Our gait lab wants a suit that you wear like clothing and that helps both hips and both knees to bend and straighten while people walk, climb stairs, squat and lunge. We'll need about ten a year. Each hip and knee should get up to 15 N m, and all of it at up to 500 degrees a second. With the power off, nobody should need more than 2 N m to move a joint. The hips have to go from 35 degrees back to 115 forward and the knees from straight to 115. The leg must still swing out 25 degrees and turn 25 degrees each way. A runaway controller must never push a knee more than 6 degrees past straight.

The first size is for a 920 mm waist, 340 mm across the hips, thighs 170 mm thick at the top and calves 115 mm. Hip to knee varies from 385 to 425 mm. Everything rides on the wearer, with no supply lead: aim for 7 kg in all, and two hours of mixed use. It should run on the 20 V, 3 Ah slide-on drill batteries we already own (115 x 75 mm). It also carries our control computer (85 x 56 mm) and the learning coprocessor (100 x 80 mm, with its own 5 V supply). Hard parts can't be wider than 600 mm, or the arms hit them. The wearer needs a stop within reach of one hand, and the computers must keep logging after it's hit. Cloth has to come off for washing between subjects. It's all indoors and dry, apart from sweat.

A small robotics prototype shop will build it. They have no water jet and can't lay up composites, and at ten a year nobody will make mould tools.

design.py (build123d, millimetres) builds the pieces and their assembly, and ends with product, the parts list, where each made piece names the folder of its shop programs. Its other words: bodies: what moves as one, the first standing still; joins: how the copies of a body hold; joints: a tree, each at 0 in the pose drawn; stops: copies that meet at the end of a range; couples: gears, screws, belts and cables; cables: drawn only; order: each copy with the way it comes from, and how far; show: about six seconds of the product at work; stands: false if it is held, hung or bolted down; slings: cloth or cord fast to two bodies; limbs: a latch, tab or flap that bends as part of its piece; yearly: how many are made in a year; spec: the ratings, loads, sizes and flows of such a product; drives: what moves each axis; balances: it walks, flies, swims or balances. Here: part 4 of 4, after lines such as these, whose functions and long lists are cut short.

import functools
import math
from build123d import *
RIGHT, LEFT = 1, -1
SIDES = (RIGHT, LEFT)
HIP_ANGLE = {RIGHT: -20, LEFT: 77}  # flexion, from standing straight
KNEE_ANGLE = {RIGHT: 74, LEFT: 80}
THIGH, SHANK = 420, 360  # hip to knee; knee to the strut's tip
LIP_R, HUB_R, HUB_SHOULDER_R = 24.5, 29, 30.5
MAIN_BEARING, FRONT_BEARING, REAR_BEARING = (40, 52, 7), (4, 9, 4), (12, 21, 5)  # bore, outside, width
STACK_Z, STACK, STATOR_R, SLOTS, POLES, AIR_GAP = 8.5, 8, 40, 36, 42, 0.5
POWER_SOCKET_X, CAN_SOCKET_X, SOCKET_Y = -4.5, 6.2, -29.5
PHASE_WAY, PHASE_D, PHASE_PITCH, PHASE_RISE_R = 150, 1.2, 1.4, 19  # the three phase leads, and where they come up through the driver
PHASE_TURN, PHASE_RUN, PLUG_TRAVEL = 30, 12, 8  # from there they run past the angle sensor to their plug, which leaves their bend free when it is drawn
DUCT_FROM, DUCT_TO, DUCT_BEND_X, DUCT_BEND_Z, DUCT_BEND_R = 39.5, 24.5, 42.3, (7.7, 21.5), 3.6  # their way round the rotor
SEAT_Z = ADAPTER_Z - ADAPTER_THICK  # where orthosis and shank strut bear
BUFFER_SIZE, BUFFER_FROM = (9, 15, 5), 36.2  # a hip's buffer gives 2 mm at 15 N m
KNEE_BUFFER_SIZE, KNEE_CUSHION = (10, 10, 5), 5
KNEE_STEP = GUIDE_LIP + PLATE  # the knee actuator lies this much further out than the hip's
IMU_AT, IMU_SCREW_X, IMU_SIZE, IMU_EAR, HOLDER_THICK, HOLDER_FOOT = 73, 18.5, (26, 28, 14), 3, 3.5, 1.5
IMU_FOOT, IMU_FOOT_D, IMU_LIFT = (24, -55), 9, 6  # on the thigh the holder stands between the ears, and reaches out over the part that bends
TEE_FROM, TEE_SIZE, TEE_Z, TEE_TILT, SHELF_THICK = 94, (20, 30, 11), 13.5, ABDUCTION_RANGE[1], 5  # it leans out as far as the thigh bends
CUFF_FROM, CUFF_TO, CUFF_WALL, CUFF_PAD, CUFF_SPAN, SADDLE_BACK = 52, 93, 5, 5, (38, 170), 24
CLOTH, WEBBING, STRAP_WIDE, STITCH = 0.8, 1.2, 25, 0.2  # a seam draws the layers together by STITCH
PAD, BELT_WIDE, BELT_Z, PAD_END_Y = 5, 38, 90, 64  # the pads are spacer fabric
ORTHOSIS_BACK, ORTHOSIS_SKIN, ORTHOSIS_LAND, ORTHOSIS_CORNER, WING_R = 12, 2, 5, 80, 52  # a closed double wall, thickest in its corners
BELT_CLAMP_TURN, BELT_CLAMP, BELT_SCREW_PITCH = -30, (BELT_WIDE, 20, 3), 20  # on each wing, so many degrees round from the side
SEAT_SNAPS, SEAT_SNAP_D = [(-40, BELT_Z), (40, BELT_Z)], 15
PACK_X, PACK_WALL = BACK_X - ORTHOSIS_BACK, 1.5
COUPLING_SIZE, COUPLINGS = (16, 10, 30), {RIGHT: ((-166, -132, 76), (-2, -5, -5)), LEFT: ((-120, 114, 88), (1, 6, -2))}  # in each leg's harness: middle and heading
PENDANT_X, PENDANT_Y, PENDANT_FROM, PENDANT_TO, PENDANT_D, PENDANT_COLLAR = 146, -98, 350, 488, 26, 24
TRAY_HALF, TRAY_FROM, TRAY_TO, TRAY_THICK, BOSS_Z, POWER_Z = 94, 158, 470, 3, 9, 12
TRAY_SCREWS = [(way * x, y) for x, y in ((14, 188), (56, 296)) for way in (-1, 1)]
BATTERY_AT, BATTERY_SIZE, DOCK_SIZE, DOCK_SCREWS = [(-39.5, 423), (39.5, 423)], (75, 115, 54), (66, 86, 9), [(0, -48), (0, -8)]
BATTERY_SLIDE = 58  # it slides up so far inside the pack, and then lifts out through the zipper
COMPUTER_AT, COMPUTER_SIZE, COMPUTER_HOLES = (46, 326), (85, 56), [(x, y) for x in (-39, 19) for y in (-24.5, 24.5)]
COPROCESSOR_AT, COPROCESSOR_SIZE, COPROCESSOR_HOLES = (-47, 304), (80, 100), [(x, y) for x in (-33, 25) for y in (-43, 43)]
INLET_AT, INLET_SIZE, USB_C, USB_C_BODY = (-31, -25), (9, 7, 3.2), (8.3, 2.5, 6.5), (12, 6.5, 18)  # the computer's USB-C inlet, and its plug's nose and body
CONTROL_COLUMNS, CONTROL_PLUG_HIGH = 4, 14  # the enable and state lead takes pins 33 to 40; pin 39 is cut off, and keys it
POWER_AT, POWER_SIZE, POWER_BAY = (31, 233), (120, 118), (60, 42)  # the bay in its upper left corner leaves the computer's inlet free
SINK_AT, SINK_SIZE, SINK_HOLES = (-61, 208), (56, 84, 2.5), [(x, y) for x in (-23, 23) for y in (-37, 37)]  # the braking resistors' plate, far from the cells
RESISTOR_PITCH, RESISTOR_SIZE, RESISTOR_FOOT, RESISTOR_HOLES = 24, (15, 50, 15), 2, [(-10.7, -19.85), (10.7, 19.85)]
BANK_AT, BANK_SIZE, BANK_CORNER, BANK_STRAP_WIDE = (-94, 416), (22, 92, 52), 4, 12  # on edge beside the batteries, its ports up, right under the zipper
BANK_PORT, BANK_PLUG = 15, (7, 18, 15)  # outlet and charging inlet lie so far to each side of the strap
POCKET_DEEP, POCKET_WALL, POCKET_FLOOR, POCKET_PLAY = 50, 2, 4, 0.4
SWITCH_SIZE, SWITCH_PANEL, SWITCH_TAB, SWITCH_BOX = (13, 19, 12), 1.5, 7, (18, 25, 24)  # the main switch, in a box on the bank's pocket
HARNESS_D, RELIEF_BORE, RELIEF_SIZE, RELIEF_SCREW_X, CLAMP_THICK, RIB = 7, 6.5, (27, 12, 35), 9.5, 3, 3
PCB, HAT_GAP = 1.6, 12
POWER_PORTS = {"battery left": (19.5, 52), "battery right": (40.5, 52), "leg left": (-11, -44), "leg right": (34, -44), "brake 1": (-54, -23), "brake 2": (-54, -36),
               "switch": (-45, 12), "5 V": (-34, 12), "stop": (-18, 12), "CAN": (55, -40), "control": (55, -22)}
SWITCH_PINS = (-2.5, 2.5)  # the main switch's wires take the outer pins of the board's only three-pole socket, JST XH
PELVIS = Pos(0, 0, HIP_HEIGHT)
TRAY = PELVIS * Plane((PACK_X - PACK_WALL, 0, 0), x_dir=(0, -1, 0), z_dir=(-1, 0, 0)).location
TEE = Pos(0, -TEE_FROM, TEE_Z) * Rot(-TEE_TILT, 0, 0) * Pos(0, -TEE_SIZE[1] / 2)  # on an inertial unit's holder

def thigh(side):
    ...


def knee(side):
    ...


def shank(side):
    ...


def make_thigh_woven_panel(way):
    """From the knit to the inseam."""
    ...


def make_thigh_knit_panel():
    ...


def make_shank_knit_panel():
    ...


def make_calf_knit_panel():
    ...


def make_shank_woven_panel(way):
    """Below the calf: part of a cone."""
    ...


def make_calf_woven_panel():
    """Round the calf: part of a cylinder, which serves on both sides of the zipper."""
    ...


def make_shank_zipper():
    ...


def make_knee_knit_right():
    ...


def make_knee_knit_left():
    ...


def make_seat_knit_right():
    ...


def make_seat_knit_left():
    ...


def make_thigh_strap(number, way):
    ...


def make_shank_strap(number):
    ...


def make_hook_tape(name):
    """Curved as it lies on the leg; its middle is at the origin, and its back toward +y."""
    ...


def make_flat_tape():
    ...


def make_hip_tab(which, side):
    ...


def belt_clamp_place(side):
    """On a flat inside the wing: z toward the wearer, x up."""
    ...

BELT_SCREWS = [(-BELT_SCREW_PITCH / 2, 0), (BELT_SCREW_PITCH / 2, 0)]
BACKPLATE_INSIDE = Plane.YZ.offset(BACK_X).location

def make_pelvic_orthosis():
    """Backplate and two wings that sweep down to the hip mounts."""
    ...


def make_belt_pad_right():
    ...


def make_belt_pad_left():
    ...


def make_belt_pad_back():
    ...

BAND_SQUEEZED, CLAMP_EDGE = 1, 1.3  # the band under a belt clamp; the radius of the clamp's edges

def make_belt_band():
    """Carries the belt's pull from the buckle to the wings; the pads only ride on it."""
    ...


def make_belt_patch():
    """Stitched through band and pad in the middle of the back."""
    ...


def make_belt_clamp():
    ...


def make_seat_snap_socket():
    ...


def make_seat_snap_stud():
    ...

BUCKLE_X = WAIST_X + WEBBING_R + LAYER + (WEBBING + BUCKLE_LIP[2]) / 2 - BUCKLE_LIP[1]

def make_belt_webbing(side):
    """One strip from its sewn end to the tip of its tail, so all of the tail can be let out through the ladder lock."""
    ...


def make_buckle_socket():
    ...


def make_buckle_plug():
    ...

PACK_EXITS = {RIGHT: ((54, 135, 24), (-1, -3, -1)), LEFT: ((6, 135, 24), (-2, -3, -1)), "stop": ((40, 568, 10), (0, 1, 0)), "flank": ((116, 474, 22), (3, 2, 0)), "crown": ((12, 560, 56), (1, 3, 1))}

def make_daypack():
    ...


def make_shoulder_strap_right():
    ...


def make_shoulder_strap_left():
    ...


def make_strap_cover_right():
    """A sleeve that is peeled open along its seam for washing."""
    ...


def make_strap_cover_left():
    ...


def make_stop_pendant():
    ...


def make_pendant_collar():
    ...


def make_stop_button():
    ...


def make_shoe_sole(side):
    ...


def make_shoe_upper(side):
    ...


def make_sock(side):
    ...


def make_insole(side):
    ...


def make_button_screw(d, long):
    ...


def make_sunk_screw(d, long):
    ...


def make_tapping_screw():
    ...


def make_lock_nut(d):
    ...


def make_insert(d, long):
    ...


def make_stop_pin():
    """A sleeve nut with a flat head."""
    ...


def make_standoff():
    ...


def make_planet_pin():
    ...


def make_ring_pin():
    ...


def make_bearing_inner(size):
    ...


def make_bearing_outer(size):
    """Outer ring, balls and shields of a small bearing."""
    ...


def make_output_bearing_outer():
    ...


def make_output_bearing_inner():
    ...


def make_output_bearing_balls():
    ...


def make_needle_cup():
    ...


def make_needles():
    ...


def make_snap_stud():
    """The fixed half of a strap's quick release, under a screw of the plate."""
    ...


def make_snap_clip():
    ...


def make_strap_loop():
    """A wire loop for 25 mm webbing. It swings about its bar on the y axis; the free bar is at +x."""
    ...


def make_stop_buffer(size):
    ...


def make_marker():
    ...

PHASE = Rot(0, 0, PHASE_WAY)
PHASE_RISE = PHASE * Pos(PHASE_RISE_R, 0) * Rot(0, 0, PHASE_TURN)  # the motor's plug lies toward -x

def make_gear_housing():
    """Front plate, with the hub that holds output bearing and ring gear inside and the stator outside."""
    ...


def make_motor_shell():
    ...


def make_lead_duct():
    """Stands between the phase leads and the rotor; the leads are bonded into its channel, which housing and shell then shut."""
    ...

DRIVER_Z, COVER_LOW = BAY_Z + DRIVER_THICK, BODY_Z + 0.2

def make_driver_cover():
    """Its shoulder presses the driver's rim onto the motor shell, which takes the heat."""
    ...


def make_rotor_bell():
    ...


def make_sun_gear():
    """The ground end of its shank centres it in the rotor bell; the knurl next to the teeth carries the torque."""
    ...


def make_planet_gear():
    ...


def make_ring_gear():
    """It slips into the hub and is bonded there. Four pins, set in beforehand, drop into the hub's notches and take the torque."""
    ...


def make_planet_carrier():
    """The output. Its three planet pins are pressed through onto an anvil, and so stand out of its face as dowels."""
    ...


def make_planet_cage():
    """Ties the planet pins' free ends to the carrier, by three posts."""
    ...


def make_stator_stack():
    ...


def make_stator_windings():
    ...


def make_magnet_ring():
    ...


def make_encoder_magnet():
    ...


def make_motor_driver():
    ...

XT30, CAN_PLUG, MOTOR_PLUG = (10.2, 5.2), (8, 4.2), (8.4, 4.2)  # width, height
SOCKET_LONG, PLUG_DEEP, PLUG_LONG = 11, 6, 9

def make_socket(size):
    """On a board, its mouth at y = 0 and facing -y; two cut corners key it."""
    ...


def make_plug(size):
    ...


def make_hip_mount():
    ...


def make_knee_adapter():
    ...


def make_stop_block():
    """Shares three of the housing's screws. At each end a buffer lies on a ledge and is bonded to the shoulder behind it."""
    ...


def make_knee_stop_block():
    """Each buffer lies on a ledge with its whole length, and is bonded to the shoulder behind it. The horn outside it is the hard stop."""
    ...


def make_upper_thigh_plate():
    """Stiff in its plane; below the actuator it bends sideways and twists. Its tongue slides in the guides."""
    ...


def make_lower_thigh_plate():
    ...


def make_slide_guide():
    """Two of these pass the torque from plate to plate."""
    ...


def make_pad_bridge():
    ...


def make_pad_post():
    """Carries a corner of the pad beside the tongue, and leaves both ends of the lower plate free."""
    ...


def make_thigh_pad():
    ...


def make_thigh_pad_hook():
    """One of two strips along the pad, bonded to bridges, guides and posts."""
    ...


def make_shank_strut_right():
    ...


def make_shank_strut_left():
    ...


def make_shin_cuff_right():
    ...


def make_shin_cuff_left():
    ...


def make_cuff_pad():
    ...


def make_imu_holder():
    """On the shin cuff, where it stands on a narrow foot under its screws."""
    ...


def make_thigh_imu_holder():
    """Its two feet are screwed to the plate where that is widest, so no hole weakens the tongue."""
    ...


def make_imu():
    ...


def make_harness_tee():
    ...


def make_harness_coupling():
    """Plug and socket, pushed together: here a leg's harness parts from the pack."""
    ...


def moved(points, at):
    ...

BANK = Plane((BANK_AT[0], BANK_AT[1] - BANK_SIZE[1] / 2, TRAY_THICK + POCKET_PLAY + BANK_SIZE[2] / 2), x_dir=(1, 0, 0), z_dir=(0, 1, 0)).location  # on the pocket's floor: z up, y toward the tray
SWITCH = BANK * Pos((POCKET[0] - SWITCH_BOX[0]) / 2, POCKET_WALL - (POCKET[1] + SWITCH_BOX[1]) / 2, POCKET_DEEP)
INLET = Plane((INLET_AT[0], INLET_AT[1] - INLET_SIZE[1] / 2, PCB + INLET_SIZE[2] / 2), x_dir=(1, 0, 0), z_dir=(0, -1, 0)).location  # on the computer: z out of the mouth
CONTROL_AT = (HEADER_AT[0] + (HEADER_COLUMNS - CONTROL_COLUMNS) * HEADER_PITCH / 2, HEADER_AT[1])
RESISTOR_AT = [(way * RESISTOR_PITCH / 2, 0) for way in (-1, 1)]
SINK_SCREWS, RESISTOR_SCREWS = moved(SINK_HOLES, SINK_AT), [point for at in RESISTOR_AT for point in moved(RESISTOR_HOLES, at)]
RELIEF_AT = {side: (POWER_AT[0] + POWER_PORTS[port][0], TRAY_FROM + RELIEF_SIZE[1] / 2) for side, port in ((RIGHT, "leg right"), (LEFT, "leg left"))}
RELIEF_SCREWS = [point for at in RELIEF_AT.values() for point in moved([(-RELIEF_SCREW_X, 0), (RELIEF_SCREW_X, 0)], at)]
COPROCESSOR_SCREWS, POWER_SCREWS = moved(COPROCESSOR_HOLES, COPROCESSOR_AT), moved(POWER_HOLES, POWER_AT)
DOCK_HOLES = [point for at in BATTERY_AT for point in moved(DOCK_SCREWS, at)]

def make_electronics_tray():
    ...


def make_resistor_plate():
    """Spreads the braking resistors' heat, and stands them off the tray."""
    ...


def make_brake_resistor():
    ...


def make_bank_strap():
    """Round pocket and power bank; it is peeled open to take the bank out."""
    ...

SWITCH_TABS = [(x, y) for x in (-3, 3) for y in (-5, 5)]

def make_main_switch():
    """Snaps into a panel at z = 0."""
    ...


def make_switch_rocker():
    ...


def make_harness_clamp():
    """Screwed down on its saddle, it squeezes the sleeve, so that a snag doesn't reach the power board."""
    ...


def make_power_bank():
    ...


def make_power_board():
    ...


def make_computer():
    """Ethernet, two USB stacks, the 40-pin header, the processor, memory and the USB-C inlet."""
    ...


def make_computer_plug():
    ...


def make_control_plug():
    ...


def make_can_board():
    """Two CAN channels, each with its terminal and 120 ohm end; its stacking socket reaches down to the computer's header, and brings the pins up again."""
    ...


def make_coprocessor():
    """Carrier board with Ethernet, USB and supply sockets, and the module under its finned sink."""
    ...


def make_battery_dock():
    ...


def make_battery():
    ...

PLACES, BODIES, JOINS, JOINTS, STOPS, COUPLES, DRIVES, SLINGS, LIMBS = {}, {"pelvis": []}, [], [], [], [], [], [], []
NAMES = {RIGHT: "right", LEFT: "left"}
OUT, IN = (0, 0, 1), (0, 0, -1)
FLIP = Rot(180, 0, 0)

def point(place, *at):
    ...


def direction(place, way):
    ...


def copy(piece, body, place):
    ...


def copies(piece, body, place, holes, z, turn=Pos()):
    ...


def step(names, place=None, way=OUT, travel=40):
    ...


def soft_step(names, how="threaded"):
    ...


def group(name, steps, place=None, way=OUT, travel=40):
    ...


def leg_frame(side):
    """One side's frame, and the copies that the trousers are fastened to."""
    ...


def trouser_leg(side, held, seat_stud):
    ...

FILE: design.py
def electronics_pack():
    tray, computer_at = copy("Electronics tray", "pelvis", TRAY), TRAY * Pos(*COMPUTER_AT, BOSS_Z)
    small, large = copies("Insert M2.5", "pelvis", computer_at, COMPUTER_HOLES, 0), copies("Insert M4", "pelvis", TRAY, TRAY_SCREWS, 0, FLIP)
    docks, batteries = (copies(piece, "pelvis", TRAY, BATTERY_AT, BOSS_Z) for piece in ("Battery dock", "Battery"))
    pack = [copy(piece, "pelvis", PELVIS) for piece in ("Daypack", "Shoulder strap right", "Shoulder strap left")]
    covers = [copy(f"Strap cover {NAMES[side]}", "pelvis", PELVIS) for side in SIDES]
    JOINS.extend([cover, strap, "tie"] for cover, strap in zip(covers, pack[1:]))
    sink_at, hat_at, inlet_at, bank_at = TRAY * Pos(*SINK_AT, POWER_Z), computer_at * Pos(0, 0, PCB + HAT_GAP), computer_at * INLET, TRAY * BANK
    computer, computer_plug = copy("Computer", "pelvis", computer_at), copy("Computer plug", "pelvis", inlet_at)
    can_board, control_plug = copy("CAN board", "pelvis", hat_at), copy("Control plug", "pelvis", hat_at * Pos(*CONTROL_AT, PCB))
    bank, bank_strap = (copy(piece, "pelvis", bank_at) for piece in ("Power bank", "Bank strap"))
    switch = [copy(piece, "pelvis", TRAY * SWITCH) for piece in ("Main switch", "Switch rocker")]
    pendant = [copy(piece, "pelvis", PELVIS * Pos(PENDANT_X, PENDANT_Y, z)) for piece, z in (("Stop pendant", PENDANT_FROM), ("Pendant collar", PENDANT_TO - PENDANT_COLLAR), ("Stop button", PENDANT_TO))]
    JOINS.extend([*([insert, tray, "press"] for insert in small + large), *([battery, dock, "snap"] for battery, dock in zip(batteries, docks)), [pendant[0], pack[1], "clamp"],
                  [computer_plug, computer, "press"], [control_plug, can_board, "press"], [switch[0], tray, "snap"], [bank_strap, tray, "tie"], [bank_strap, bank, "tie"]])
    steps = [step(tray), step(small, TRAY), step(large, TRAY, IN),
             step([*docks, computer, copy("Coprocessor", "pelvis", TRAY * Pos(*COPROCESSOR_AT, BOSS_Z)), copy("Power board", "pelvis", TRAY * Pos(*POWER_AT, POWER_Z)), copy("Resistor plate", "pelvis", sink_at)], TRAY),
             step(copies("Harness clamp", "pelvis", TRAY, RELIEF_AT.values(), RELIEF_SIZE[2]), TRAY),
             step([name for holes, z in ((COPROCESSOR_SCREWS, BOSS_Z + PCB), (POWER_SCREWS, POWER_Z + PCB), (DOCK_HOLES, BOSS_Z + 3), (SINK_SCREWS, POWER_Z + SINK_SIZE[2]), (RELIEF_SCREWS, RELIEF_SIZE[2] + CLAMP_THICK))
                   for name in copies("Tapping screw", "pelvis", TRAY, holes, z)], TRAY),
             step(copies("Brake resistor", "pelvis", sink_at, RESISTOR_AT, SINK_SIZE[2]), TRAY), step(copies("Button screw M3x8", "pelvis", sink_at, RESISTOR_SCREWS, SINK_SIZE[2] + RESISTOR_FOOT), TRAY),
             step(copies("Standoff", "pelvis", computer_at, COMPUTER_HOLES, PCB), TRAY), step(can_board, TRAY), step(copies("Button screw M2.5x6", "pelvis", hat_at, COMPUTER_HOLES, PCB), TRAY),
             step(control_plug, TRAY), step(computer_plug, inlet_at, OUT, PLUG_TRAVEL), step(switch, bank_at), step(bank, bank_at, OUT, 2 * POCKET_DEEP), soft_step(bank_strap, "wound"),
             step(batteries, TRAY, (0, 1, 0), 2 * BATTERY_SLIDE), soft_step(pack, "opened"), soft_step(covers, "wound")]
    return [*group("pack", steps, TRAY, OUT, 300), step(copies("Sunk screw M4x20", "pelvis", TRAY, TRAY_SCREWS, -PACK_WALL - ORTHOSIS_BACK, FLIP), TRAY, IN), step(pendant, PELVIS, OUT, 110),
            step([copy("Harness coupling", "pelvis", PELVIS * Plane(at, z_dir=way).location) for at, way in COUPLINGS.values()], TRAY)]


def waist_belt(orthosis):
    """The steps that fit it, and the studs by which the trousers snap to it."""
    strip, pads = copy("Belt band", "pelvis", PELVIS), [copy(f"Belt pad {which}", "pelvis", PELVIS) for which in ("back", "right", "left")]
    steps, clamping, front, studs = [], [], [], {}
    for side in SIDES:
        place = PELVIS * belt_clamp_place(side)
        inserts, clamp = copies("Insert M3", "pelvis", place, BELT_SCREWS, 0), copy("Belt clamp", "pelvis", place * Pos(0, 0, BAND_SQUEEZED))
        JOINS.extend([insert, orthosis, "press"] for insert in inserts)
        steps.append(step(inserts, place))
        clamping += [step(clamp, place), step(copies("Sunk screw M3x10", "pelvis", place, BELT_SCREWS, BAND_SQUEEZED + BELT_CLAMP[2]), place)]
    sewn = [*pads, copy("Belt patch", "pelvis", PELVIS * BACKPLATE_INSIDE * Pos(0, BELT_Z, STITCH - WEBBING))]
    steps += [soft_step(strip, "opened"), *clamping, *(soft_step(cloth, "opened") for cloth in sewn)]
    JOINS.extend([cloth, strip, "sew"] for cloth in sewn)
    for side, (y, z) in zip(SIDES, SEAT_SNAPS):
        place = PELVIS * BACKPLATE_INSIDE * Pos(y, z, WEBBING)
        socket, studs[side] = (copy(f"Seat snap {half}", "pelvis", place) for half in ("socket", "stud"))
        JOINS.append([socket, strip, "sew"])
        steps.append(step([socket, studs[side]], place))
    buckle_at = PELVIS * Plane((BUCKLE_X, 0, BELT_Z), x_dir=(0, 1, 0), z_dir=(1, 0, 0)).location
    buckle = [copy("Buckle socket", "pelvis", buckle_at), copy("Buckle plug", "pelvis", buckle_at)]
    for side in SIDES:
        webbing = copy(f"Belt webbing {NAMES[side]}", "pelvis", PELVIS * Pos(0, 0, BELT_Z))
        JOINS.append([webbing, strip, "sew"])
        front.append(soft_step(webbing))
    return [*steps, *group("belt front", [step(buckle), *front], buckle_at)], studs


ORTHOSIS = copy("Pelvic orthosis", "pelvis", PELVIS)
LEGS = {side: leg_frame(side) for side in SIDES}
PACK_STEPS = electronics_pack()
BELT_STEPS, SEAT_STUDS = waist_belt(ORTHOSIS)
ORDER = [step(ORTHOSIS), *LEGS[RIGHT][0], *LEGS[LEFT][0], *PACK_STEPS, *BELT_STEPS, *(s for side in SIDES for s in trouser_leg(side, LEGS[side][1], SEAT_STUDS[side]))]
JOINS.append(["Seat knit right-1", "Seat knit left-1", "sew"])


# ---- Cables
BLACK, RED, WHITE, GREY, YELLOW = "black rubber", "#d22a1e plastic", "white plastic", "#b9b9b4 plastic", "#f0b41e plastic"
HARNESS_LOOP = {  # from the middle of the hip axis: each hangs free from the pack, and swings out round its hip
    RIGHT: [((-134, -62, 112), (-3, -4, -4)), COUPLINGS[RIGHT], ((-180, -176, 28), (-1, -4, -6)), ((-188, -284, -102), (0, -2, -4)), ((-156, -314, -148), (1, 0, 0)), ((-96, -280, -116), (5, 4, 3))],
    LEFT: [((-123, 46, 110), (0, 5, -2)), COUPLINGS[LEFT], ((-102, 184, 60), (2, 6, -3)), ((-60, 280, -24), (4, 3, -6)), ((10, 314, -116), (1, 0, -0.4)), ((80, 280, -96), (3, -4, 4))],
}


def along(body, place, *stations):
    """Points of a cable, each with its heading, given in one link's frame."""
    return [[body, point(place, *at), direction(place, way)] for at, way in stations]


def cable(d, finish, *stretches):
    return {"d": d, "finish": finish, "through": [station for stretch in stretches for station in stretch]}


def port(name, aside=0):
    x, y = POWER_PORTS[name]
    return POWER_AT[0] + x + aside, POWER_AT[1] + y, POWER_Z + PCB


def phase_leads(body, at):
    """From the windings through the lead duct, up through the bay's floor and the driver, to the motor's plug."""
    out, back, (low, high), bend = (1, 0, 0), (-1, 0, 0), DUCT_BEND_Z, DUCT_BEND_R
    plug_z = DRIVER_Z + MOTOR_PLUG[1] / 2
    way = [((HUB_R + 4, 0, STACK_Z - 2.2), (3, 0, -2)), ((DUCT_FROM, 0, low - bend), out), ((DUCT_BEND_X, 0, low - bend), out), ((DUCT_BEND_X + bend, 0, low), OUT), ((DUCT_BEND_X + bend, 0, high), OUT),
           ((DUCT_BEND_X, 0, high + bend), back), ((PHASE_RISE_R + bend, 0, high + bend), back), ((PHASE_RISE_R, 0, high + 2 * bend), OUT)]
    run = [((0, 0, plug_z - bend), OUT), ((-bend, 0, plug_z), back), ((-PHASE_RUN, 0, plug_z), back)]
    return [cable(PHASE_D, "copper", along(body, at * PHASE * Pos(0, k * PHASE_PITCH), *way), along(body, at * PHASE_RISE * Pos(0, k * PHASE_PITCH), *run)) for k in (-1, 0, 1)]


def leg_cables(side):
    name, top, knee_at = NAMES[side], thigh(side), knee(side) * Rot(0, 0, 180)
    head, lower, calf = (f"{name} {link}" for link in ("hip head", "thigh", "shank"))
    holder, cuff = top * Pos(0, 0, IMU_LIFT), shank(side) * Pos(0, 0, SEAT_Z + CUFF_WALL)
    up, down = (0, 1, 0), (0, -1, 0)
    plug_y, plug_z = SOCKET_Y - PLUG_LONG, DRIVER_Z + 2.4
    tee_side, tee_end, tee_face, imu_face = TEE_SIZE[0] / 2, TEE_SIZE[1] / 2, TEE_SIZE[2], HOLDER_THICK + IMU_SIZE[2]
    relief = [((RELIEF_AT[side][0], RELIEF_AT[side][1] + way * RELIEF_SIZE[1] / 2, RELIEF_SIZE[2]), down) for way in (1, -1)]
    cables = [cable(HARNESS_D, BLACK, along("pelvis", TRAY, (port(f"leg {name}"), OUT), *relief, PACK_EXITS[side]), along("pelvis", PELVIS, *HARNESS_LOOP[side]),
                    along(head, holder * TEE, ((-side * 36, 4, 11), (side * 3, 1, -1)), ((-side * tee_side, 8, tee_face / 2), (side, 0, 0))))]
    for aside, finish in ((-2.4, RED), (2.4, BLACK)):  # tee to the hip's driver
        x = POWER_SOCKET_X + aside
        cables.append(cable(2.6, finish, along(head, holder * TEE, ((x, 11, tee_face), OUT)), along(head, top, ((x - side * 3, -72, 46), up), ((x, plug_y, plug_z), up))))
    cables.append(cable(2.4, WHITE, along(head, holder * TEE, ((CAN_SOCKET_X, 11, tee_face), OUT)), along(head, top, ((CAN_SOCKET_X + 5, -70, 44), up), ((CAN_SOCKET_X, plug_y, plug_z), up))))
    for body, place in ((head, holder), (calf, cuff)):  # tee to inertial unit, in a loop
        cables.append(cable(3, WHITE, along(body, place * TEE, ((side * tee_side, -8, tee_face / 2), (side * 2, -1, 0)), ((side * 26, -14, 6), (side, 0, 0)), ((side * 40, 2, 6), up)),
                            along(body, place, ((side * IMU_SIZE[0] / 2, -IMU_AT - 10, imu_face - 3), (-side, 0, 0)))))
    sleeve_end = (-side * 58, 78 - THIGH, 56)
    cables.append(cable(6, BLACK, along(head, holder * TEE, ((0, -tee_end, tee_face / 2), down)),  # supply and bus in one sleeve, bowed behind the thigh to give the slide its slack
                        along(lower, top, ((-side * 40, -200, 44), (-side * 2, -3, 0)), ((-side * 64, -275, 48), down), (sleeve_end, (side, -5, 0)))))
    for d, finish, x, lift in ((2.6, RED, 2.4 - POWER_SOCKET_X, 3), (2.6, BLACK, -2.4 - POWER_SOCKET_X, 0), (2.4, WHITE, -CAN_SOCKET_X, -3)):  # and from its end to the knee's driver
        cables.append(cable(d, finish, along(lower, top, (sleeve_end, (side, -5, 0)), ((-side * 28, 58 - THIGH, 58 + lift), (side, 0.4, 0)), ((x - side * 6, 66 - THIGH, 52 + lift), (side * 2, -0.5, -1.5)),
                                             ((x, -THIGH - plug_y, KNEE_STEP + plug_z), down))))
    cables.append(cable(3, WHITE, along(lower, knee_at, ((CAN_SOCKET_X, plug_y + 4, DRIVER_Z + CAN_PLUG[1]), OUT), ((-side * 2, -8, 60), (-side, 3, 0))),  # on over the knee's axis to the shank
                        along(calf, cuff, ((side * 34, -34, 66), (0, -4, -0.5)), ((side * 12, -76, 52), (-side * 2, -3, -2))), along(calf, cuff * TEE, ((0, 11, tee_face), IN))))
    return cables + phase_leads(head, top) + phase_leads(lower, knee_at)


def pack_cables():
    """All keep out of the batteries' way up."""
    def inside(*stations):
        return along("pelvis", TRAY, *stations)

    up, down, right, left = (0, 1, 0), (0, -1, 0), (1, 0, 0), (-1, 0, 0)
    board_top, (cx, cy), (px, py) = BOSS_Z + PCB, COMPUTER_AT, COPROCESSOR_AT
    hat_top = board_top + HAT_GAP + PCB
    cables = []
    for name, (x, y) in zip(("left", "right"), BATTERY_AT):
        for aside, finish in ((-3.6, RED), (3.6, BLACK)):
            block, end = (x + 3 * aside, y - BATTERY_SIZE[1] / 2 - 5, BOSS_Z + 18), port(f"battery {name}", aside * math.copysign(1, x))
            cables.append(cable(3, finish, inside((block, OUT), ((block[0], block[1] - 20, 54 + aside), down), ((end[0], end[1] + 22, 50 + aside), (0, -5, -1)), (end, IN))))
    end, (x, y, z) = port("5 V"), point(Pos(cx, cy, BOSS_Z) * INLET, 0, 0, USB_C_BODY[2])
    cables.append(cable(3, BLACK, inside((end, OUT), ((end[0], end[1], 32), OUT), (((end[0] + x) / 2, end[1] + 10, 45), (1, 1, 0)), ((x, y - 13, z + 14), IN), ((x, y, z), up))))
    for (x, y, z), way, name, aside in (((-22, -26, 4), down, "CAN", -2), ((-2, -26, 4), down, "CAN", 2), ((*CONTROL_AT, CONTROL_PLUG_HIGH), OUT, "control", 0)):
        end = port(name, aside)
        cables.append(cable(2.4 if aside else 3.5, WHITE, inside(((cx + x, cy + y, hat_top + z), way), ((end[0] - 22 + x, 268, 52), (1, -2, 0)), ((end[0] - 3, end[1] + 16, 43), (1, -4, -2)), (end, IN))))
    for k, (x, _) in enumerate(moved(RESISTOR_AT, SINK_AT)):  # each braking resistor's pair
        for aside in (-2.5, 2.5):
            (ex, ey, ez), y = port(f"brake {2 - k}"), SINK_AT[1] + RESISTOR_SIZE[1] / 2
            cables.append(cable(2.6, WHITE, inside(((x + aside, y, POWER_Z + SINK_SIZE[2] + RESISTOR_SIZE[2] / 2), up), ((x + aside, y + 11, 33), OUT), ((x + aside + 3, y, 44), (1, -3, 0)), ((ex, ey + aside, 30), IN), ((ex, ey + aside, ez), IN))))
    # One pole of the main switch goes to the power board, the other lies in the power bank's lead to the coprocessor
    tabs, end = [point(SWITCH, x, y, -SWITCH_SIZE[2] - SWITCH_TAB) for x, y in SWITCH_TABS], port("switch")
    for tab, aside in zip(tabs, SWITCH_PINS):
        cables.append(cable(1.6, RED, inside((tab, down), ((-66 + aside, 330, 62), (1, -2, -0.4)), ((end[0] - 8 + aside, end[1] + 14, 44), (1, -2, -1)), (port("switch", aside), IN))))
    x, y, z = point(BANK, 0, -BANK_PORT, BANK_SIZE[1] + BANK_PLUG[1])
    cables.append(cable(3, BLACK, inside(((x, y, z), up), ((x - 5, y + 10, z + 9), (-5, 0, 9)), ((x - 10, y, z + 18), down), ((x - 10, tabs[2][1], z + 18), down),
                                         ((x - 1.5, tabs[2][1] - 10, z + 23.5), (3, 0, 2)), (tabs[2], up))))
    cables.append(cable(3, BLACK, inside((tabs[3], down), ((-90, 360, 62), (-1, -6, -1)), ((-103, py - 12, 24), (0, -2, -1)), ((px - 40, py - 30, board_top + 5), right))))
    (flank, _), (crown, crown_way) = PACK_EXITS["flank"], PACK_EXITS["crown"]
    cables.append(cable(4.5, YELLOW, inside(((cx + 44.5, cy + 18, board_top + 7), right), ((106, cy + 40, 19), up), ((104, 440, 21), up), (flank, (3, 4, 0)), ((119, 520, 34), (-1, 3, 1)), ((84, 566, 50), (-3, 2, 0.6)), ((44, 580, 58), left),
                                            (crown, [-v for v in crown_way]), ((-14, 552, 34), (-2, 0, -2)), ((-60, 546, 10), (-4, -1, 0)), ((-100, 520, 8), (-1, -2, 0)), ((-111, 460, 8), down), ((-111, 364, 14), down),
                                            ((px - 40.5, py + 28, board_top + 7), right))))
    end, (stop, stop_way) = port("stop"), PACK_EXITS["stop"]
    shoulder = [((-76, -52, 586), (3, -1, 1)), ((-30, -60, 605), (4, -1, 1)), ((20, -68, 612), (6, -1, -1)), ((74, -72, 573), (3, 0, -3)), ((116, -74, 511), (2, 0, -5)), ((133, -72, 440), IN), ((134, -72, 350), IN),
                ((140, -85, 333), (1, -2, 0)), ((PENDANT_X, PENDANT_Y, PENDANT_FROM), OUT)]
    cables.append(cable(4, GREY, inside((end, OUT), ((end[0] + 12, end[1] + 22, 60), (2, 3, 0.8)), ((76, 340, 60), (2, 2, -1)), ((92, 400, 30), (0, 4, -1)), ((90, 490, 10), up), ((62, 540, 8), (-2, 1.5, 0)), (stop, stop_way)),
                        along("pelvis", PELVIS, *shoulder)))
    return cables


def stance(seconds, hips, knees, slide=0, abduction=0):
    pose = {"right abduction": abduction}
    for side, hip_angle, knee_angle in zip(SIDES, hips, knees):
        pose |= {f"{NAMES[side]} {joint}": value for joint, value in (("hip", hip_angle - HIP_ANGLE[side]), ("knee", knee_angle - KNEE_ANGLE[side]), ("slide", slide))}
    return {"move": pose, "seconds": seconds}


SHOW = [stance(0.9, (-32, 98), (110, 25)), stance(0.7, (-10, 85), (128, 128), -25), stance(1, (92, -25), (128, 128), -25), stance(1, (95, -25), (35, 90), -30, 25),
        stance(0.8, (92, -25), (128, 128), -25), stance(1, (-15, 85), (128, 128), -25), stance(0.7, HIP_ANGLE.values(), KNEE_ANGLE.values())]

NYLON, BLACK_NYLON = ("PA12", "#8d8b86 plastic"), ("PA12", "black plastic")
BLACK_ALLOY, BRIGHT_ALLOY = ("aluminium 6061-T6", "black anodised"), ("aluminium 7075-T6", "aluminium")
GEAR_STEEL, RING_STEEL = ("case-hardening steel 16MnCr5", "ground steel"), ("alloy steel 42CrMo4", "steel")
LAMINATE, BOARD = ("phenolic laminate", "#3a352c plastic"), ("FR4", "green")
KNIT, WOVEN, BLACK_WEBBING = ("fabric", "#8fbcf2 fabric"), ("fabric", "#1e1e36 fabric"), ("fabric", "#29292d fabric")
OLIVE_SPACER, OLIVE_WEBBING, DARK_SPACER, DARK_FOAM = ("fabric", "#55533f fabric"), ("fabric", "#4a4937 fabric"), ("fabric", "#303030 fabric"), ("foam", "#303030 fabric")
MOTOR = "frameless outer-rotor brushless motor 87 x 8, 36 slots, 42 magnets, 100 rpm/V, 1.1 N m, 2.2 N m peak"
DRIVER = "brushless motor driver 24 V, 30 A peak, with 14-bit magnetic encoder and CAN"
OUTPUT_BEARING, NEEDLES = "thin section bearing 40 x 52 x 7, radial, shielded, C3 play, 3.4 kN", "drawn cup needle bearing HK0408, 4 x 8 x 8"
BUCKLE, DAYPACK = "belt buckle with side catches and a ladder lock in each half, for 38 mm webbing", "daypack 10 l with zipper and shoulder straps"
PENDANT = "stop pendant, latching, 2 NC, with start button 1 NO, 24 V 3 A"
ROCKER = "snap-in rocker switch 19 x 13, 2 poles, 24 V 6 A"
STRAP_COVERS = "pair of washable covers for padded shoulder straps 52 x 8, 330 long, closed with hook-and-loop"
SNAP, SEAT_SNAP = "locking quick-release snap with swinging wire loop, for 25 mm webbing", "sew-on snap fastener 15 mm"


def made(folder, stock, **more):
    return {"folder": folder, "material": stock[0], "finish": stock[1], **more}


def bought(name, material, finish, grams, **more):
    return {"bought": name, "material": material, "finish": finish, "grams": grams, **more}


def thread(male, d, pitch, start, end, place=Pos()):
    return {"male": male, "d": d, "pitch": pitch, "from": point(place, 0, 0, start), "to": point(place, 0, 0, end)}


def placed(piece, shape):
    return [place * shape for place in PLACES[piece]]


if __name__ == "__main__":
    assembly = Compound(children=[
        *placed("Pelvic orthosis", make_pelvic_orthosis()),  # Pelvic orthosis
        *placed("Gear housing", make_gear_housing()),  # Gear housing
        *placed("Motor shell", make_motor_shell()),  # Motor shell
        *placed("Driver cover", make_driver_cover()),  # Driver cover
        *placed("Rotor bell", make_rotor_bell()),  # Rotor bell

        *placed("Planet carrier", make_planet_carrier()),  # Planet carrier
        *placed("Planet cage", make_planet_cage()),  # Planet cage
        *placed("Sun gear", make_sun_gear()),  # Sun gear
        *placed("Planet gear", make_planet_gear()),  # Planet gear
        *placed("Ring gear", make_ring_gear()),  # Ring gear
        *placed("Lead duct", make_lead_duct()),  # Lead duct
        *placed("Hip mount", make_hip_mount()),  # Hip mount
        *placed("Knee adapter", make_knee_adapter()),  # Knee adapter
        *placed("Stop block", make_stop_block()),  # Stop block
        *placed("Knee stop block", make_knee_stop_block()),  # Knee stop block
        *placed("Upper thigh plate", make_upper_thigh_plate()),  # Upper thigh plate
        *placed("Lower thigh plate", make_lower_thigh_plate()),  # Lower thigh plate
        *placed("Slide guide", make_slide_guide()),  # Slide guide
        *placed("Pad bridge", make_pad_bridge()),  # Pad bridge
        *placed("Pad post", make_pad_post()),  # Pad post
        *placed("Thigh pad", make_thigh_pad()),  # Thigh pad
        *placed("Shank strut right", make_shank_strut_right()),  # Shank strut right
        *placed("Shank strut left", make_shank_strut_left()),  # Shank strut left
        *placed("Shin cuff right", make_shin_cuff_right()),  # Shin cuff right
        *placed("Shin cuff left", make_shin_cuff_left()),  # Shin cuff left
        *placed("Cuff pad", make_cuff_pad()),  # Cuff pad
        *placed("IMU holder", make_imu_holder()),  # IMU holder
        *placed("Thigh IMU holder", make_thigh_imu_holder()),  # Thigh IMU holder
        *placed("Electronics tray", make_electronics_tray()),  # Electronics tray
        *placed("Resistor plate", make_resistor_plate()),  # Resistor plate
        *placed("Harness clamp", make_harness_clamp()),  # Harness clamp
        *placed("Power board", make_power_board()),  # Power board
        *placed("Belt pad back", make_belt_pad_back()),  # Belt pad back
        *placed("Belt pad right", make_belt_pad_right()),  # Belt pad right
        *placed("Belt pad left", make_belt_pad_left()),  # Belt pad left
        *placed("Belt band", make_belt_band()),  # Belt band
        *placed("Belt patch", make_belt_patch()),  # Belt patch
        *placed("Belt clamp", make_belt_clamp()),  # Belt clamp
        *placed("Belt webbing right", make_belt_webbing(RIGHT)),  # Belt webbing right
        *placed("Belt webbing left", make_belt_webbing(LEFT)),  # Belt webbing left
        *placed("Seat knit right", make_seat_knit_right()),  # Seat knit right
        *placed("Seat knit left", make_seat_knit_left()),  # Seat knit left
        *placed("Knee knit right", make_knee_knit_right()),  # Knee knit right
        *placed("Knee knit left", make_knee_knit_left()),  # Knee knit left
        *placed("Thigh woven panel A", make_thigh_woven_panel(1)),  # Thigh woven panel A
        *placed("Thigh woven panel B", make_thigh_woven_panel(-1)),  # Thigh woven panel B
        *placed("Thigh knit panel", make_thigh_knit_panel()),  # Thigh knit panel
        *placed("Calf woven panel", make_calf_woven_panel()),  # Calf woven panel
        *placed("Shank woven panel A", make_shank_woven_panel(1)),  # Shank woven panel A
        *placed("Shank woven panel B", make_shank_woven_panel(-1)),  # Shank woven panel B
        *placed("Calf knit panel", make_calf_knit_panel()),  # Calf knit panel
        *placed("Shank knit panel", make_shank_knit_panel()),  # Shank knit panel
        *placed("Thigh strap front 1", make_thigh_strap(0, 1)),  # Thigh strap front 1
        *placed("Thigh strap front 2", make_thigh_strap(1, 1)),  # Thigh strap front 2
        *placed("Thigh strap front 3", make_thigh_strap(2, 1)),  # Thigh strap front 3
        *placed("Thigh strap rear 1", make_thigh_strap(0, -1)),  # Thigh strap rear 1
        *placed("Thigh strap rear 2", make_thigh_strap(1, -1)),  # Thigh strap rear 2
        *placed("Thigh strap rear 3", make_thigh_strap(2, -1)),  # Thigh strap rear 3
        *placed("Shank strap 1", make_shank_strap(0)),  # Shank strap 1
        *placed("Shank strap 2", make_shank_strap(1)),  # Shank strap 2
        *placed("Shank strap 3", make_shank_strap(2)),  # Shank strap 3
        *placed("Shank strap 4", make_shank_strap(3)),  # Shank strap 4
        *placed("Hip tab front right", make_hip_tab("front", RIGHT)),  # Hip tab front right
        *placed("Hip tab front left", make_hip_tab("front", LEFT)),  # Hip tab front left
        *placed("Hip tab rear right", make_hip_tab("rear", RIGHT)),  # Hip tab rear right
        *placed("Hip tab rear left", make_hip_tab("rear", LEFT)),  # Hip tab rear left
        *placed("Stator stack", make_stator_stack()),  # Stator stack
        *placed("Stator windings", make_stator_windings()),  # Stator windings
        *placed("Magnet ring", make_magnet_ring()),  # Magnet ring
        *placed("Output bearing outer ring", make_output_bearing_outer()),  # Output bearing outer ring
        *placed("Output bearing inner ring", make_output_bearing_inner()),  # Output bearing inner ring
        *placed("Output bearing balls", make_output_bearing_balls()),  # Output bearing balls
        *placed("Sun bearing outer ring", make_bearing_outer(FRONT_BEARING)),  # Sun bearing outer ring
        *placed("Sun bearing inner ring", make_bearing_inner(FRONT_BEARING)),  # Sun bearing inner ring
        *placed("Rotor bearing outer ring", make_bearing_outer(REAR_BEARING)),  # Rotor bearing outer ring
        *placed("Rotor bearing inner ring", make_bearing_inner(REAR_BEARING)),  # Rotor bearing inner ring
        *placed("Needle bearing cup", make_needle_cup()),  # Needle bearing cup
        *placed("Needle bearing needles", make_needles()),  # Needle bearing needles
        *placed("Planet pin", make_planet_pin()),  # Planet pin
        *placed("Ring pin", make_ring_pin()),  # Ring pin
        *placed("Encoder magnet", make_encoder_magnet()),  # Encoder magnet
        *placed("Motor driver", make_motor_driver()),  # Motor driver
        *placed("Power socket", make_socket(XT30)),  # Power socket
        *placed("CAN socket", make_socket(CAN_PLUG)),  # CAN socket
        *placed("Motor socket", make_socket(MOTOR_PLUG)),  # Motor socket
        *placed("Power plug", make_plug(XT30)),  # Power plug
        *placed("CAN plug", make_plug(CAN_PLUG)),  # CAN plug
        *placed("Motor plug", make_plug(MOTOR_PLUG)),  # Motor plug
        *placed("IMU", make_imu()),  # IMU
        *placed("Harness tee", make_harness_tee()),  # Harness tee
        *placed("Harness coupling", make_harness_coupling()),  # Harness coupling
        *placed("Snap stud", make_snap_stud()),  # Snap stud
        *placed("Snap clip", make_snap_clip()),  # Snap clip
        *placed("Strap loop", make_strap_loop()),  # Strap loop
        *placed("Stop pin", make_stop_pin()),  # Stop pin
        *placed("Stop buffer", make_stop_buffer(BUFFER_SIZE)),  # Stop buffer
        *placed("Knee stop buffer", make_stop_buffer(KNEE_BUFFER_SIZE)),  # Knee stop buffer
        *placed("Marker", make_marker()),  # Marker
        *placed("Shank zipper", make_shank_zipper()),  # Shank zipper
        *placed("Hook tape thigh", make_hook_tape("thigh")),  # Hook tape thigh
        *placed("Hook tape calf", make_hook_tape("calf")),  # Hook tape calf
        *placed("Hook tape ankle", make_hook_tape("ankle")),  # Hook tape ankle
        *placed("Hook tape hip", make_flat_tape()),  # Hook tape hip
        *placed("Loop tape hip", make_flat_tape()),  # Loop tape hip
        *placed("Thigh pad hook", make_thigh_pad_hook()),  # Thigh pad hook
        *placed("Seat snap socket", make_seat_snap_socket()),  # Seat snap socket
        *placed("Seat snap stud", make_seat_snap_stud()),  # Seat snap stud
        *placed("Buckle socket", make_buckle_socket()),  # Buckle socket
        *placed("Buckle plug", make_buckle_plug()),  # Buckle plug
        *placed("Daypack", make_daypack()),  # Daypack
        *placed("Shoulder strap right", make_shoulder_strap_right()),  # Shoulder strap right
        *placed("Shoulder strap left", make_shoulder_strap_left()),  # Shoulder strap left
        *placed("Strap cover right", make_strap_cover_right()),  # Strap cover right
        *placed("Strap cover left", make_strap_cover_left()),  # Strap cover left
        *placed("Stop pendant", make_stop_pendant()),  # Stop pendant
        *placed("Pendant collar", make_pendant_collar()),  # Pendant collar
        *placed("Stop button", make_stop_button()),  # Stop button
        *placed("Battery", make_battery()),  # Battery
        *placed("Battery dock", make_battery_dock()),  # Battery dock
        *placed("Power bank", make_power_bank()),  # Power bank
        *placed("Bank strap", make_bank_strap()),  # Bank strap
        *placed("Main switch", make_main_switch()),  # Main switch
        *placed("Switch rocker", make_switch_rocker()),  # Switch rocker
        *placed("Brake resistor", make_brake_resistor()),  # Brake resistor
        *placed("Computer plug", make_computer_plug()),  # Computer plug
        *placed("Control plug", make_control_plug()),  # Control plug
        *placed("Computer", make_computer()),  # Computer
        *placed("CAN board", make_can_board()),  # CAN board
        *placed("Coprocessor", make_coprocessor()),  # Coprocessor
        *placed("Insole right", make_insole(RIGHT)),  # Insole right
        *placed("Insole left", make_insole(LEFT)),  # Insole left
        *placed("Shoe sole right", make_shoe_sole(RIGHT)),  # Shoe sole right
        *placed("Shoe sole left", make_shoe_sole(LEFT)),  # Shoe sole left
        *placed("Shoe upper right", make_shoe_upper(RIGHT)),  # Shoe upper right
        *placed("Shoe upper left", make_shoe_upper(LEFT)),  # Shoe upper left
        *placed("Sock right", make_sock(RIGHT)),  # Sock right
        *placed("Sock left", make_sock(LEFT)),  # Sock left
        *placed("Button screw M2.5x6", make_button_screw(2.5, 6)),  # Button screw M2.5x6
        *placed("Button screw M3x8", make_button_screw(3, 8)),  # Button screw M3x8
        *placed("Button screw M3x10", make_button_screw(3, 10)),  # Button screw M3x10
        *placed("Button screw M3x16", make_button_screw(3, 16)),  # Button screw M3x16
        *placed("Sunk screw M2x6", make_sunk_screw(2, 6)),  # Sunk screw M2x6
        *placed("Sunk screw M2x12", make_sunk_screw(2, 12)),  # Sunk screw M2x12
        *placed("Sunk screw M3x6", make_sunk_screw(3, 6)),  # Sunk screw M3x6
        *placed("Sunk screw M3x10", make_sunk_screw(3, 10)),  # Sunk screw M3x10
        *placed("Sunk screw M3x16", make_sunk_screw(3, 16)),  # Sunk screw M3x16
        *placed("Sunk screw M4x16", make_sunk_screw(4, 16)),  # Sunk screw M4x16
        *placed("Sunk screw M4x20", make_sunk_screw(4, 20)),  # Sunk screw M4x20
        *placed("Tapping screw", make_tapping_screw()),  # Tapping screw
        *placed("Lock nut M3", make_lock_nut(3)),  # Lock nut M3
        *placed("Insert M2.5", make_insert(2.5, 5)),  # Insert M2.5
        *placed("Insert M3", make_insert(3, 5)),  # Insert M3
        *placed("Insert M4", make_insert(4, 6)),  # Insert M4
        *placed("Standoff", make_standoff()),  # Standoff
    ])

product = {
    "name": "Hip and knee exosuit",
    "yearly": 10,
    "pieces": {
        "Pelvic orthosis": made("pelvic_orthosis", NYLON),
        "Gear housing": made("gear_housing", BLACK_ALLOY),
        "Motor shell": made("motor_shell", BLACK_ALLOY),
        "Driver cover": made("driver_cover", BLACK_ALLOY),
        "Rotor bell": made("rotor_bell", BRIGHT_ALLOY),
        "Planet carrier": made("planet_carrier", BRIGHT_ALLOY),
        "Planet cage": made("planet_cage", BRIGHT_ALLOY),
        "Sun gear": made("sun_gear", GEAR_STEEL),
        "Planet gear": made("planet_gear", GEAR_STEEL),
        "Ring gear": made("ring_gear", RING_STEEL),
        "Lead duct": made("lead_duct", BLACK_NYLON),
        "Hip mount": made("hip_mount", BLACK_ALLOY),
        "Knee adapter": made("knee_adapter", BLACK_ALLOY),
        "Stop block": made("stop_block", BLACK_ALLOY),
        "Knee stop block": made("knee_stop_block", BLACK_ALLOY),
        "Upper thigh plate": made("upper_thigh_plate", LAMINATE),
        "Lower thigh plate": made("lower_thigh_plate", LAMINATE),
        "Slide guide": made("slide_guide", BLACK_NYLON),
        "Pad bridge": made("pad_bridge", BLACK_NYLON),
        "Pad post": made("pad_post", BLACK_NYLON),
        "Thigh pad": made("thigh_pad", DARK_FOAM),
        "Shank strut right": made("shank_strut_right", NYLON),
        "Shank strut left": made("shank_strut_left", NYLON),
        "Shin cuff right": made("shin_cuff_right", NYLON),
        "Shin cuff left": made("shin_cuff_left", NYLON),
        "Cuff pad": made("cuff_pad", DARK_FOAM),
        "IMU holder": made("imu_holder", BLACK_NYLON),
        "Thigh IMU holder": made("thigh_imu_holder", BLACK_NYLON),
        "Electronics tray": made("electronics_tray", NYLON),
        "Resistor plate": made("resistor_plate", BLACK_ALLOY),
        "Harness clamp": made("harness_clamp", NYLON),
        "Power board": made("power_board", BOARD),
        "Belt pad back": made("belt_pad_back", DARK_SPACER),
        "Belt pad right": made("belt_pad_right", OLIVE_SPACER),
        "Belt pad left": made("belt_pad_left", OLIVE_SPACER),
        "Belt band": made("belt_band", OLIVE_WEBBING),
        "Belt patch": made("belt_patch", BLACK_WEBBING),
        "Belt clamp": made("belt_clamp", BLACK_NYLON),
        "Belt webbing right": made("belt_webbing_right", BLACK_WEBBING),
        "Belt webbing left": made("belt_webbing_left", BLACK_WEBBING),
        "Seat knit right": made("seat_knit_right", KNIT),
        "Seat knit left": made("seat_knit_left", KNIT),
        "Knee knit right": made("knee_knit_right", KNIT),
        "Knee knit left": made("knee_knit_left", KNIT),
        "Thigh woven panel A": made("thigh_woven_panel_a", WOVEN),
        "Thigh woven panel B": made("thigh_woven_panel_b", WOVEN),
        "Thigh knit panel": made("thigh_knit_panel", KNIT),
        "Calf woven panel": made("calf_woven_panel", WOVEN),
        "Shank woven panel A": made("shank_woven_panel_a", WOVEN),
        "Shank woven panel B": made("shank_woven_panel_b", WOVEN),
        "Calf knit panel": made("calf_knit_panel", KNIT),
        "Shank knit panel": made("shank_knit_panel", KNIT),
        "Thigh strap front 1": made("thigh_strap_front_1", BLACK_WEBBING),
        "Thigh strap front 2": made("thigh_strap_front_2", BLACK_WEBBING),
        "Thigh strap front 3": made("thigh_strap_front_3", BLACK_WEBBING),
        "Thigh strap rear 1": made("thigh_strap_rear_1", BLACK_WEBBING),
        "Thigh strap rear 2": made("thigh_strap_rear_2", BLACK_WEBBING),
        "Thigh strap rear 3": made("thigh_strap_rear_3", BLACK_WEBBING),
        "Shank strap 1": made("shank_strap_1", BLACK_WEBBING),
        "Shank strap 2": made("shank_strap_2", BLACK_WEBBING),
        "Shank strap 3": made("shank_strap_3", BLACK_WEBBING),
        "Shank strap 4": made("shank_strap_4", BLACK_WEBBING),
        "Hip tab front right": made("hip_tab_front_right", WOVEN),
        "Hip tab front left": made("hip_tab_front_left", WOVEN),
        "Hip tab rear right": made("hip_tab_rear_right", WOVEN),
        "Hip tab rear left": made("hip_tab_rear_left", WOVEN),
        "Stator stack": bought(MOTOR, "laminated silicon steel", "steel", 72),
        "Stator windings": bought(MOTOR, "copper", "copper", 44),
        "Magnet ring": bought(MOTOR, "steel ring with neodymium magnets", "nickel", 56),
        "Output bearing outer ring": bought(OUTPUT_BEARING, "bearing steel", "ground steel", 15.1),
        "Output bearing inner ring": bought(OUTPUT_BEARING, "bearing steel", "ground steel", 13.3),
        "Output bearing balls": bought(OUTPUT_BEARING, "steel balls in a brass cage", "brass", 3.5),
        "Sun bearing outer ring": {"bought": "BEARING 684"},
        "Sun bearing inner ring": {"bought": "BEARING 684"},
        "Rotor bearing outer ring": {"bought": "BEARING 6801"},
        "Rotor bearing inner ring": {"bought": "BEARING 6801"},
        "Needle bearing cup": bought(NEEDLES, "case-hardened sheet steel", "bright steel", 0.88),
        "Needle bearing needles": bought(NEEDLES, "bearing steel 100Cr6 needles in a steel cage", "bright steel", 0.72),
        "Planet pin": bought("hardened dowel pin 4 m6 x 24, steel, ISO 8734", "hardened steel, 60 HRC", "ground steel", 2.4),
        "Ring pin": bought("hardened dowel pin 1.5 m6 x 4, steel, ISO 8734", "hardened steel, 60 HRC", "ground steel", 0.06),
        "Encoder magnet": bought("disc magnet 6 x 3, magnetised across, neodymium", "neodymium", "nickel", 0.6),
        "Motor driver": bought(DRIVER, "FR4", "#14532d plastic", 14),
        "Power socket": bought(DRIVER, "PA6", "#f2c21b plastic", 1),
        "CAN socket": bought(DRIVER, "PA6", "white plastic", 0.4),
        "Motor socket": bought(DRIVER, "PA6", "#f2c21b plastic", 0.6),
        "Power plug": bought("XT30 plug, 2 poles, keyed, 15 A, 30 A peak", "PA6", "#f2c21b plastic", 1.2),
        "CAN plug": bought("crimp plug, 4 poles, 1.25 mm pitch, keyed", "PA6", "white plastic", 0.3),
        "Motor plug": bought("motor plug, 3 poles, keyed, 15 A, 30 A peak", "PA6", "#f2c21b plastic", 0.8),
        "IMU": bought("six-axis inertial unit with CAN, 5 to 32 V, 0.4 W", "aluminium", "#1f6fd0 paint", 18),
        "Harness tee": bought("harness tee for supply and CAN, three keyed plugs, 30 A", "PA6", "black plastic", 10),
        "Harness coupling": bought("cable coupling for supply and CAN, keyed, 30 A", "PA6", "#f2c21b plastic", 8),
        "Snap stud": bought(SNAP, "stainless steel 304", "stainless steel", 0.6),
        "Snap clip": bought(SNAP, "stainless steel 304", "stainless steel", 4),
        "Strap loop": bought(SNAP, "stainless steel 304", "stainless steel", 4.4),
        "Stop pin": bought("sleeve nut M3, barrel 5 x 6, head 9, hexagon socket", "stainless steel 304", "stainless steel", 1.5, threads=[thread(False, 3, 0.5, 0, 6)]),
        "Stop buffer": bought("polyurethane bar 9 x 5, 95 Shore A, cut to 15", "polyurethane rubber", "black rubber", 0.8),
        "Knee stop buffer": bought("polyurethane bar 10 x 5, 60 Shore D, cut to 10", "polyurethane rubber", "black rubber", 0.6),
        "Marker": bought("reflective marker 14 mm, self-adhesive", "ABS", "white plastic", 1.5),
        "Shank zipper": bought("coil zipper no. 3, 290 mm", "fabric", "#14141c fabric", 5),
        "Hook tape thigh": bought("sew-on hook tape 25 x 40, for the thigh straps", "fabric", "#29292d fabric", 0.35),
        "Hook tape calf": bought("sew-on hook tape 25 x 40, for the calf straps", "fabric", "#29292d fabric", 0.35),
        "Hook tape ankle": bought("sew-on hook tape 25 x 40, for the ankle straps", "fabric", "#29292d fabric", 0.35),
        "Hook tape hip": bought("sew-on hook tape 25 x 40, for the hip tabs", "fabric", "#1e1e36 fabric", 0.35),
        "Loop tape hip": bought("sew-on loop tape 25 x 40, for the hip tabs", "fabric", "#1e1e36 fabric", 0.35),
        "Thigh pad hook": bought("moulded hook tape 25 x 188, 1 mm thick, for the thigh pads", "fabric", "#29292d fabric", 1.6),
        "Seat snap socket": bought(SEAT_SNAP, "pom", "black plastic", 0.5),
        "Seat snap stud": bought(SEAT_SNAP, "pom", "black plastic", 0.4),
        "Buckle socket": bought(BUCKLE, "pom", "black plastic", 11),
        "Buckle plug": bought(BUCKLE, "pom", "black plastic", 10),
        "Daypack": bought(DAYPACK, "fabric", "#1b1b20 fabric", 420),
        "Shoulder strap right": bought(DAYPACK, "fabric", "#232326 fabric", 60),
        "Shoulder strap left": bought(DAYPACK, "fabric", "#232326 fabric", 60),
        "Strap cover right": bought(STRAP_COVERS, "fabric", "#303030 fabric", 16),
        "Strap cover left": bought(STRAP_COVERS, "fabric", "#303030 fabric", 16),
        "Stop pendant": bought(PENDANT, "ABS", "#a9a79f plastic", 40),
        "Pendant collar": bought(PENDANT, "ABS", "#8fb0cc plastic", 8),
        "Stop button": bought(PENDANT, "ABS", "#c0281e plastic", 4),
        "Battery": bought("lithium-ion drill battery 20 V, 3 Ah, 30 A, with protection and thermistor", "ABS", "#e0a010 plastic", 480),
        "Battery dock": bought("dock for a 20 V slide-on battery, 30 A, with low-voltage cut-off", "ABS", "black plastic", 45),
        "Power bank": bought("power bank 5 V, 3 A, 10 Ah, with protection and thermistor", "ABS", "dark grey plastic", 185),
        "Bank strap": bought("double-sided hook-and-loop strap 12 x 300", "fabric", "#29292d fabric", 2),
        "Main switch": bought(ROCKER, "PA6", "black plastic", 4),
        "Switch rocker": bought(ROCKER, "PA6", "#c0281e plastic", 1),
        "Brake resistor": bought("aluminium-housed braking resistor 1 ohm, 50 W, 500 J pulse, with 110 C thermal fuse and XT30 lead", "aluminium", "#c9a23a paint", 36),
        "Computer plug": bought("USB-C plug on its lead, 5 V, 3 A", "PVC", "black plastic", 3),
        "Control plug": bought("crimp plug, 2 x 4 poles, 2.54 mm pitch, keyed", "PA6", "black plastic", 1),
        "Computer": bought("single-board computer 85 x 56, 5 V, 6 W, with Ethernet and radio", "FR4", "#1d7a3c plastic", 46),
        "CAN board": bought("two-channel CAN board with a 40-pin stacking header, 5 V, 0.5 W", "FR4", "#1d4f9c plastic", 25),
        "Coprocessor": bought("machine-learning coprocessor on its carrier, 5 V, 2 A, with heat sink", "aluminium", "#2a2d2b paint", 140),
        "Insole right": bought("wireless pressure insole, right, 16 cells and inertial unit, coin cell", "foam", "#2f8fd6 fabric", 80),
        "Insole left": bought("wireless pressure insole, left, 16 cells and inertial unit, coin cell", "foam", "#2f8fd6 fabric", 80),
        "Shoe sole right": bought("wearer's shoe, right", "foam", "#ecebe4 plastic", 130, prop=True),
        "Shoe sole left": bought("wearer's shoe, left", "foam", "#ecebe4 plastic", 130, prop=True),
        "Shoe upper right": bought("wearer's shoe, right", "fabric", "#98948f fabric", 110, prop=True),
        "Shoe upper left": bought("wearer's shoe, left", "fabric", "#98948f fabric", 110, prop=True),
        "Sock right": bought("wearer's sock, right", "fabric", "#1c1c24 fabric", 20, prop=True),
        "Sock left": bought("wearer's sock, left", "fabric", "#1c1c24 fabric", 20, prop=True),
        "Button screw M2.5x6": {"bought": "ISO7380 M2.5x6", "finish": "stainless steel"},
        "Button screw M3x8": {"bought": "ISO7380 M3x8", "finish": "stainless steel"},
        "Button screw M3x10": {"bought": "ISO7380 M3x10", "finish": "stainless steel"},
        "Button screw M3x16": {"bought": "ISO7380 M3x16", "finish": "stainless steel"},
        "Sunk screw M2x6": {"bought": "ISO10642 M2x6", "finish": "blackened steel"},
        "Sunk screw M2x12": {"bought": "ISO10642 M2x12", "finish": "blackened steel"},
        "Sunk screw M3x6": {"bought": "ISO10642 M3x6", "finish": "blackened steel"},
        "Sunk screw M3x10": {"bought": "ISO10642 M3x10", "finish": "blackened steel"},
        "Sunk screw M3x16": {"bought": "ISO10642 M3x16", "finish": "blackened steel"},
        "Sunk screw M4x16": {"bought": "ISO10642 M4x16", "finish": "blackened steel"},
        "Sunk screw M4x20": {"bought": "ISO10642 M4x20", "finish": "blackened steel"},
        "Tapping screw": {"bought": "TAPPING 2.9x9.5"},
        "Lock nut M3": {"bought": "ISO10511 M3"},
        "Insert M2.5": {"bought": "INSERT M2.5x5"},
        "Insert M3": {"bought": "INSERT M3x5"},
        "Insert M4": {"bought": "INSERT M4x6"},
        "Standoff": bought("male-female hexagon standoff M2.5 x 12 + 6, 5 across flats, brass", "brass", "brass", 2, threads=[thread(True, 2.5, 0.45, 0, -6), thread(False, 2.5, 0.45, HAT_GAP, HAT_GAP - 7)]),
    },
    "bodies": BODIES,
    "joins": JOINS,
    "joints": JOINTS,  # the controller keeps the ranges; behind it, hips and knees meet a buffer at each end, and a knee meets metal behind that
    "stops": STOPS,
    "couples": COUPLES,
    "drives": DRIVES,
    "limbs": LIMBS,
    "slings": SLINGS,
    # Rail 20 V (21 V when full), 10 A running, 48 A for under a second: two 30 A batteries, each through a 30 A fuse and an ideal diode (1.4 milliohm),
    #   so that neither charges the other. Two 70 A relays in series feed each leg's harness (2.5 mm2, 30 A tee) through a 20 A fuse: 5 A running, 24 A peak.
    #   Braking current can't flow back; with the relays shut or open, a chopper (on at 23.4 V, off at 22.5 V) burns it in two 1 ohm resistors, each with a thermal fuse.
    #   They take 1090 W; all four joints at peak torque and top speed return 1030 W, 90 J in a landing, and about 5 W on average downstairs.
    # Stop: of the pendant's two NC contacts, on the grey lead, one drops the holding relay and so both power relays; the other cuts the second relay's coil itself.
    #   All stay off until the computer enables them and the start button is pressed; the second closes only once the legs' rail is precharged.
    #   A white lead from the stacking header carries that enable, and shows the computer a welded contact or a faulty chopper, on which it withdraws it.
    # Rail 20 V, 3 A, behind the main switch: the relays, the precharge, the converter, and each leg's inertial units through a 0.5 A fuse.
    # Rail 5 V, 2 A: the power board's converter, by the USB-C plug, to the computer and its CAN board.
    # Rail 5 V, 3 A: the power bank, through the main switch's second pole, to the coprocessor, which talks to the computer over the yellow Ethernet lead.
    # Each motor (22 A peak in its phases): three leads and a plug from the 30 A driver under its cover, which draws 12 A at most, so peak torque
    #   is there up to 600 degrees a second. The encoder is on that driver, and is zeroed with the wearer standing, the knees on their buffers. No brakes, no fans.
    # Each leg has a CAN bus of its own, which runs with the inertial units' supply: CAN board, power board, harness, thigh tee, then the hip's driver,
    #   the thigh's unit and the knee's driver, and on by the white lead to the shank's tee (120 ohm end) and unit.
    #   The CAN board's lead has the power board's only plug and socket of 2 mm pitch, JST PH with four poles, so it can't go into a leg's socket.
    # The insoles run on coin cells and report by radio.
    "cables": [*leg_cables(RIGHT), *leg_cables(LEFT), *pack_cables()],
    "order": ORDER,
    "show": SHOW,
    "stands": False,  # it is worn
    "balances": True,  # it walks with its wearer, who keeps the balance
    "spec": {"grams": 7000, "volts": 20, "run_hours": 2, "loads": [{"joint": drive["joint"], "newton_metres": drive["peak"]} for drive in DRIVES]},
}
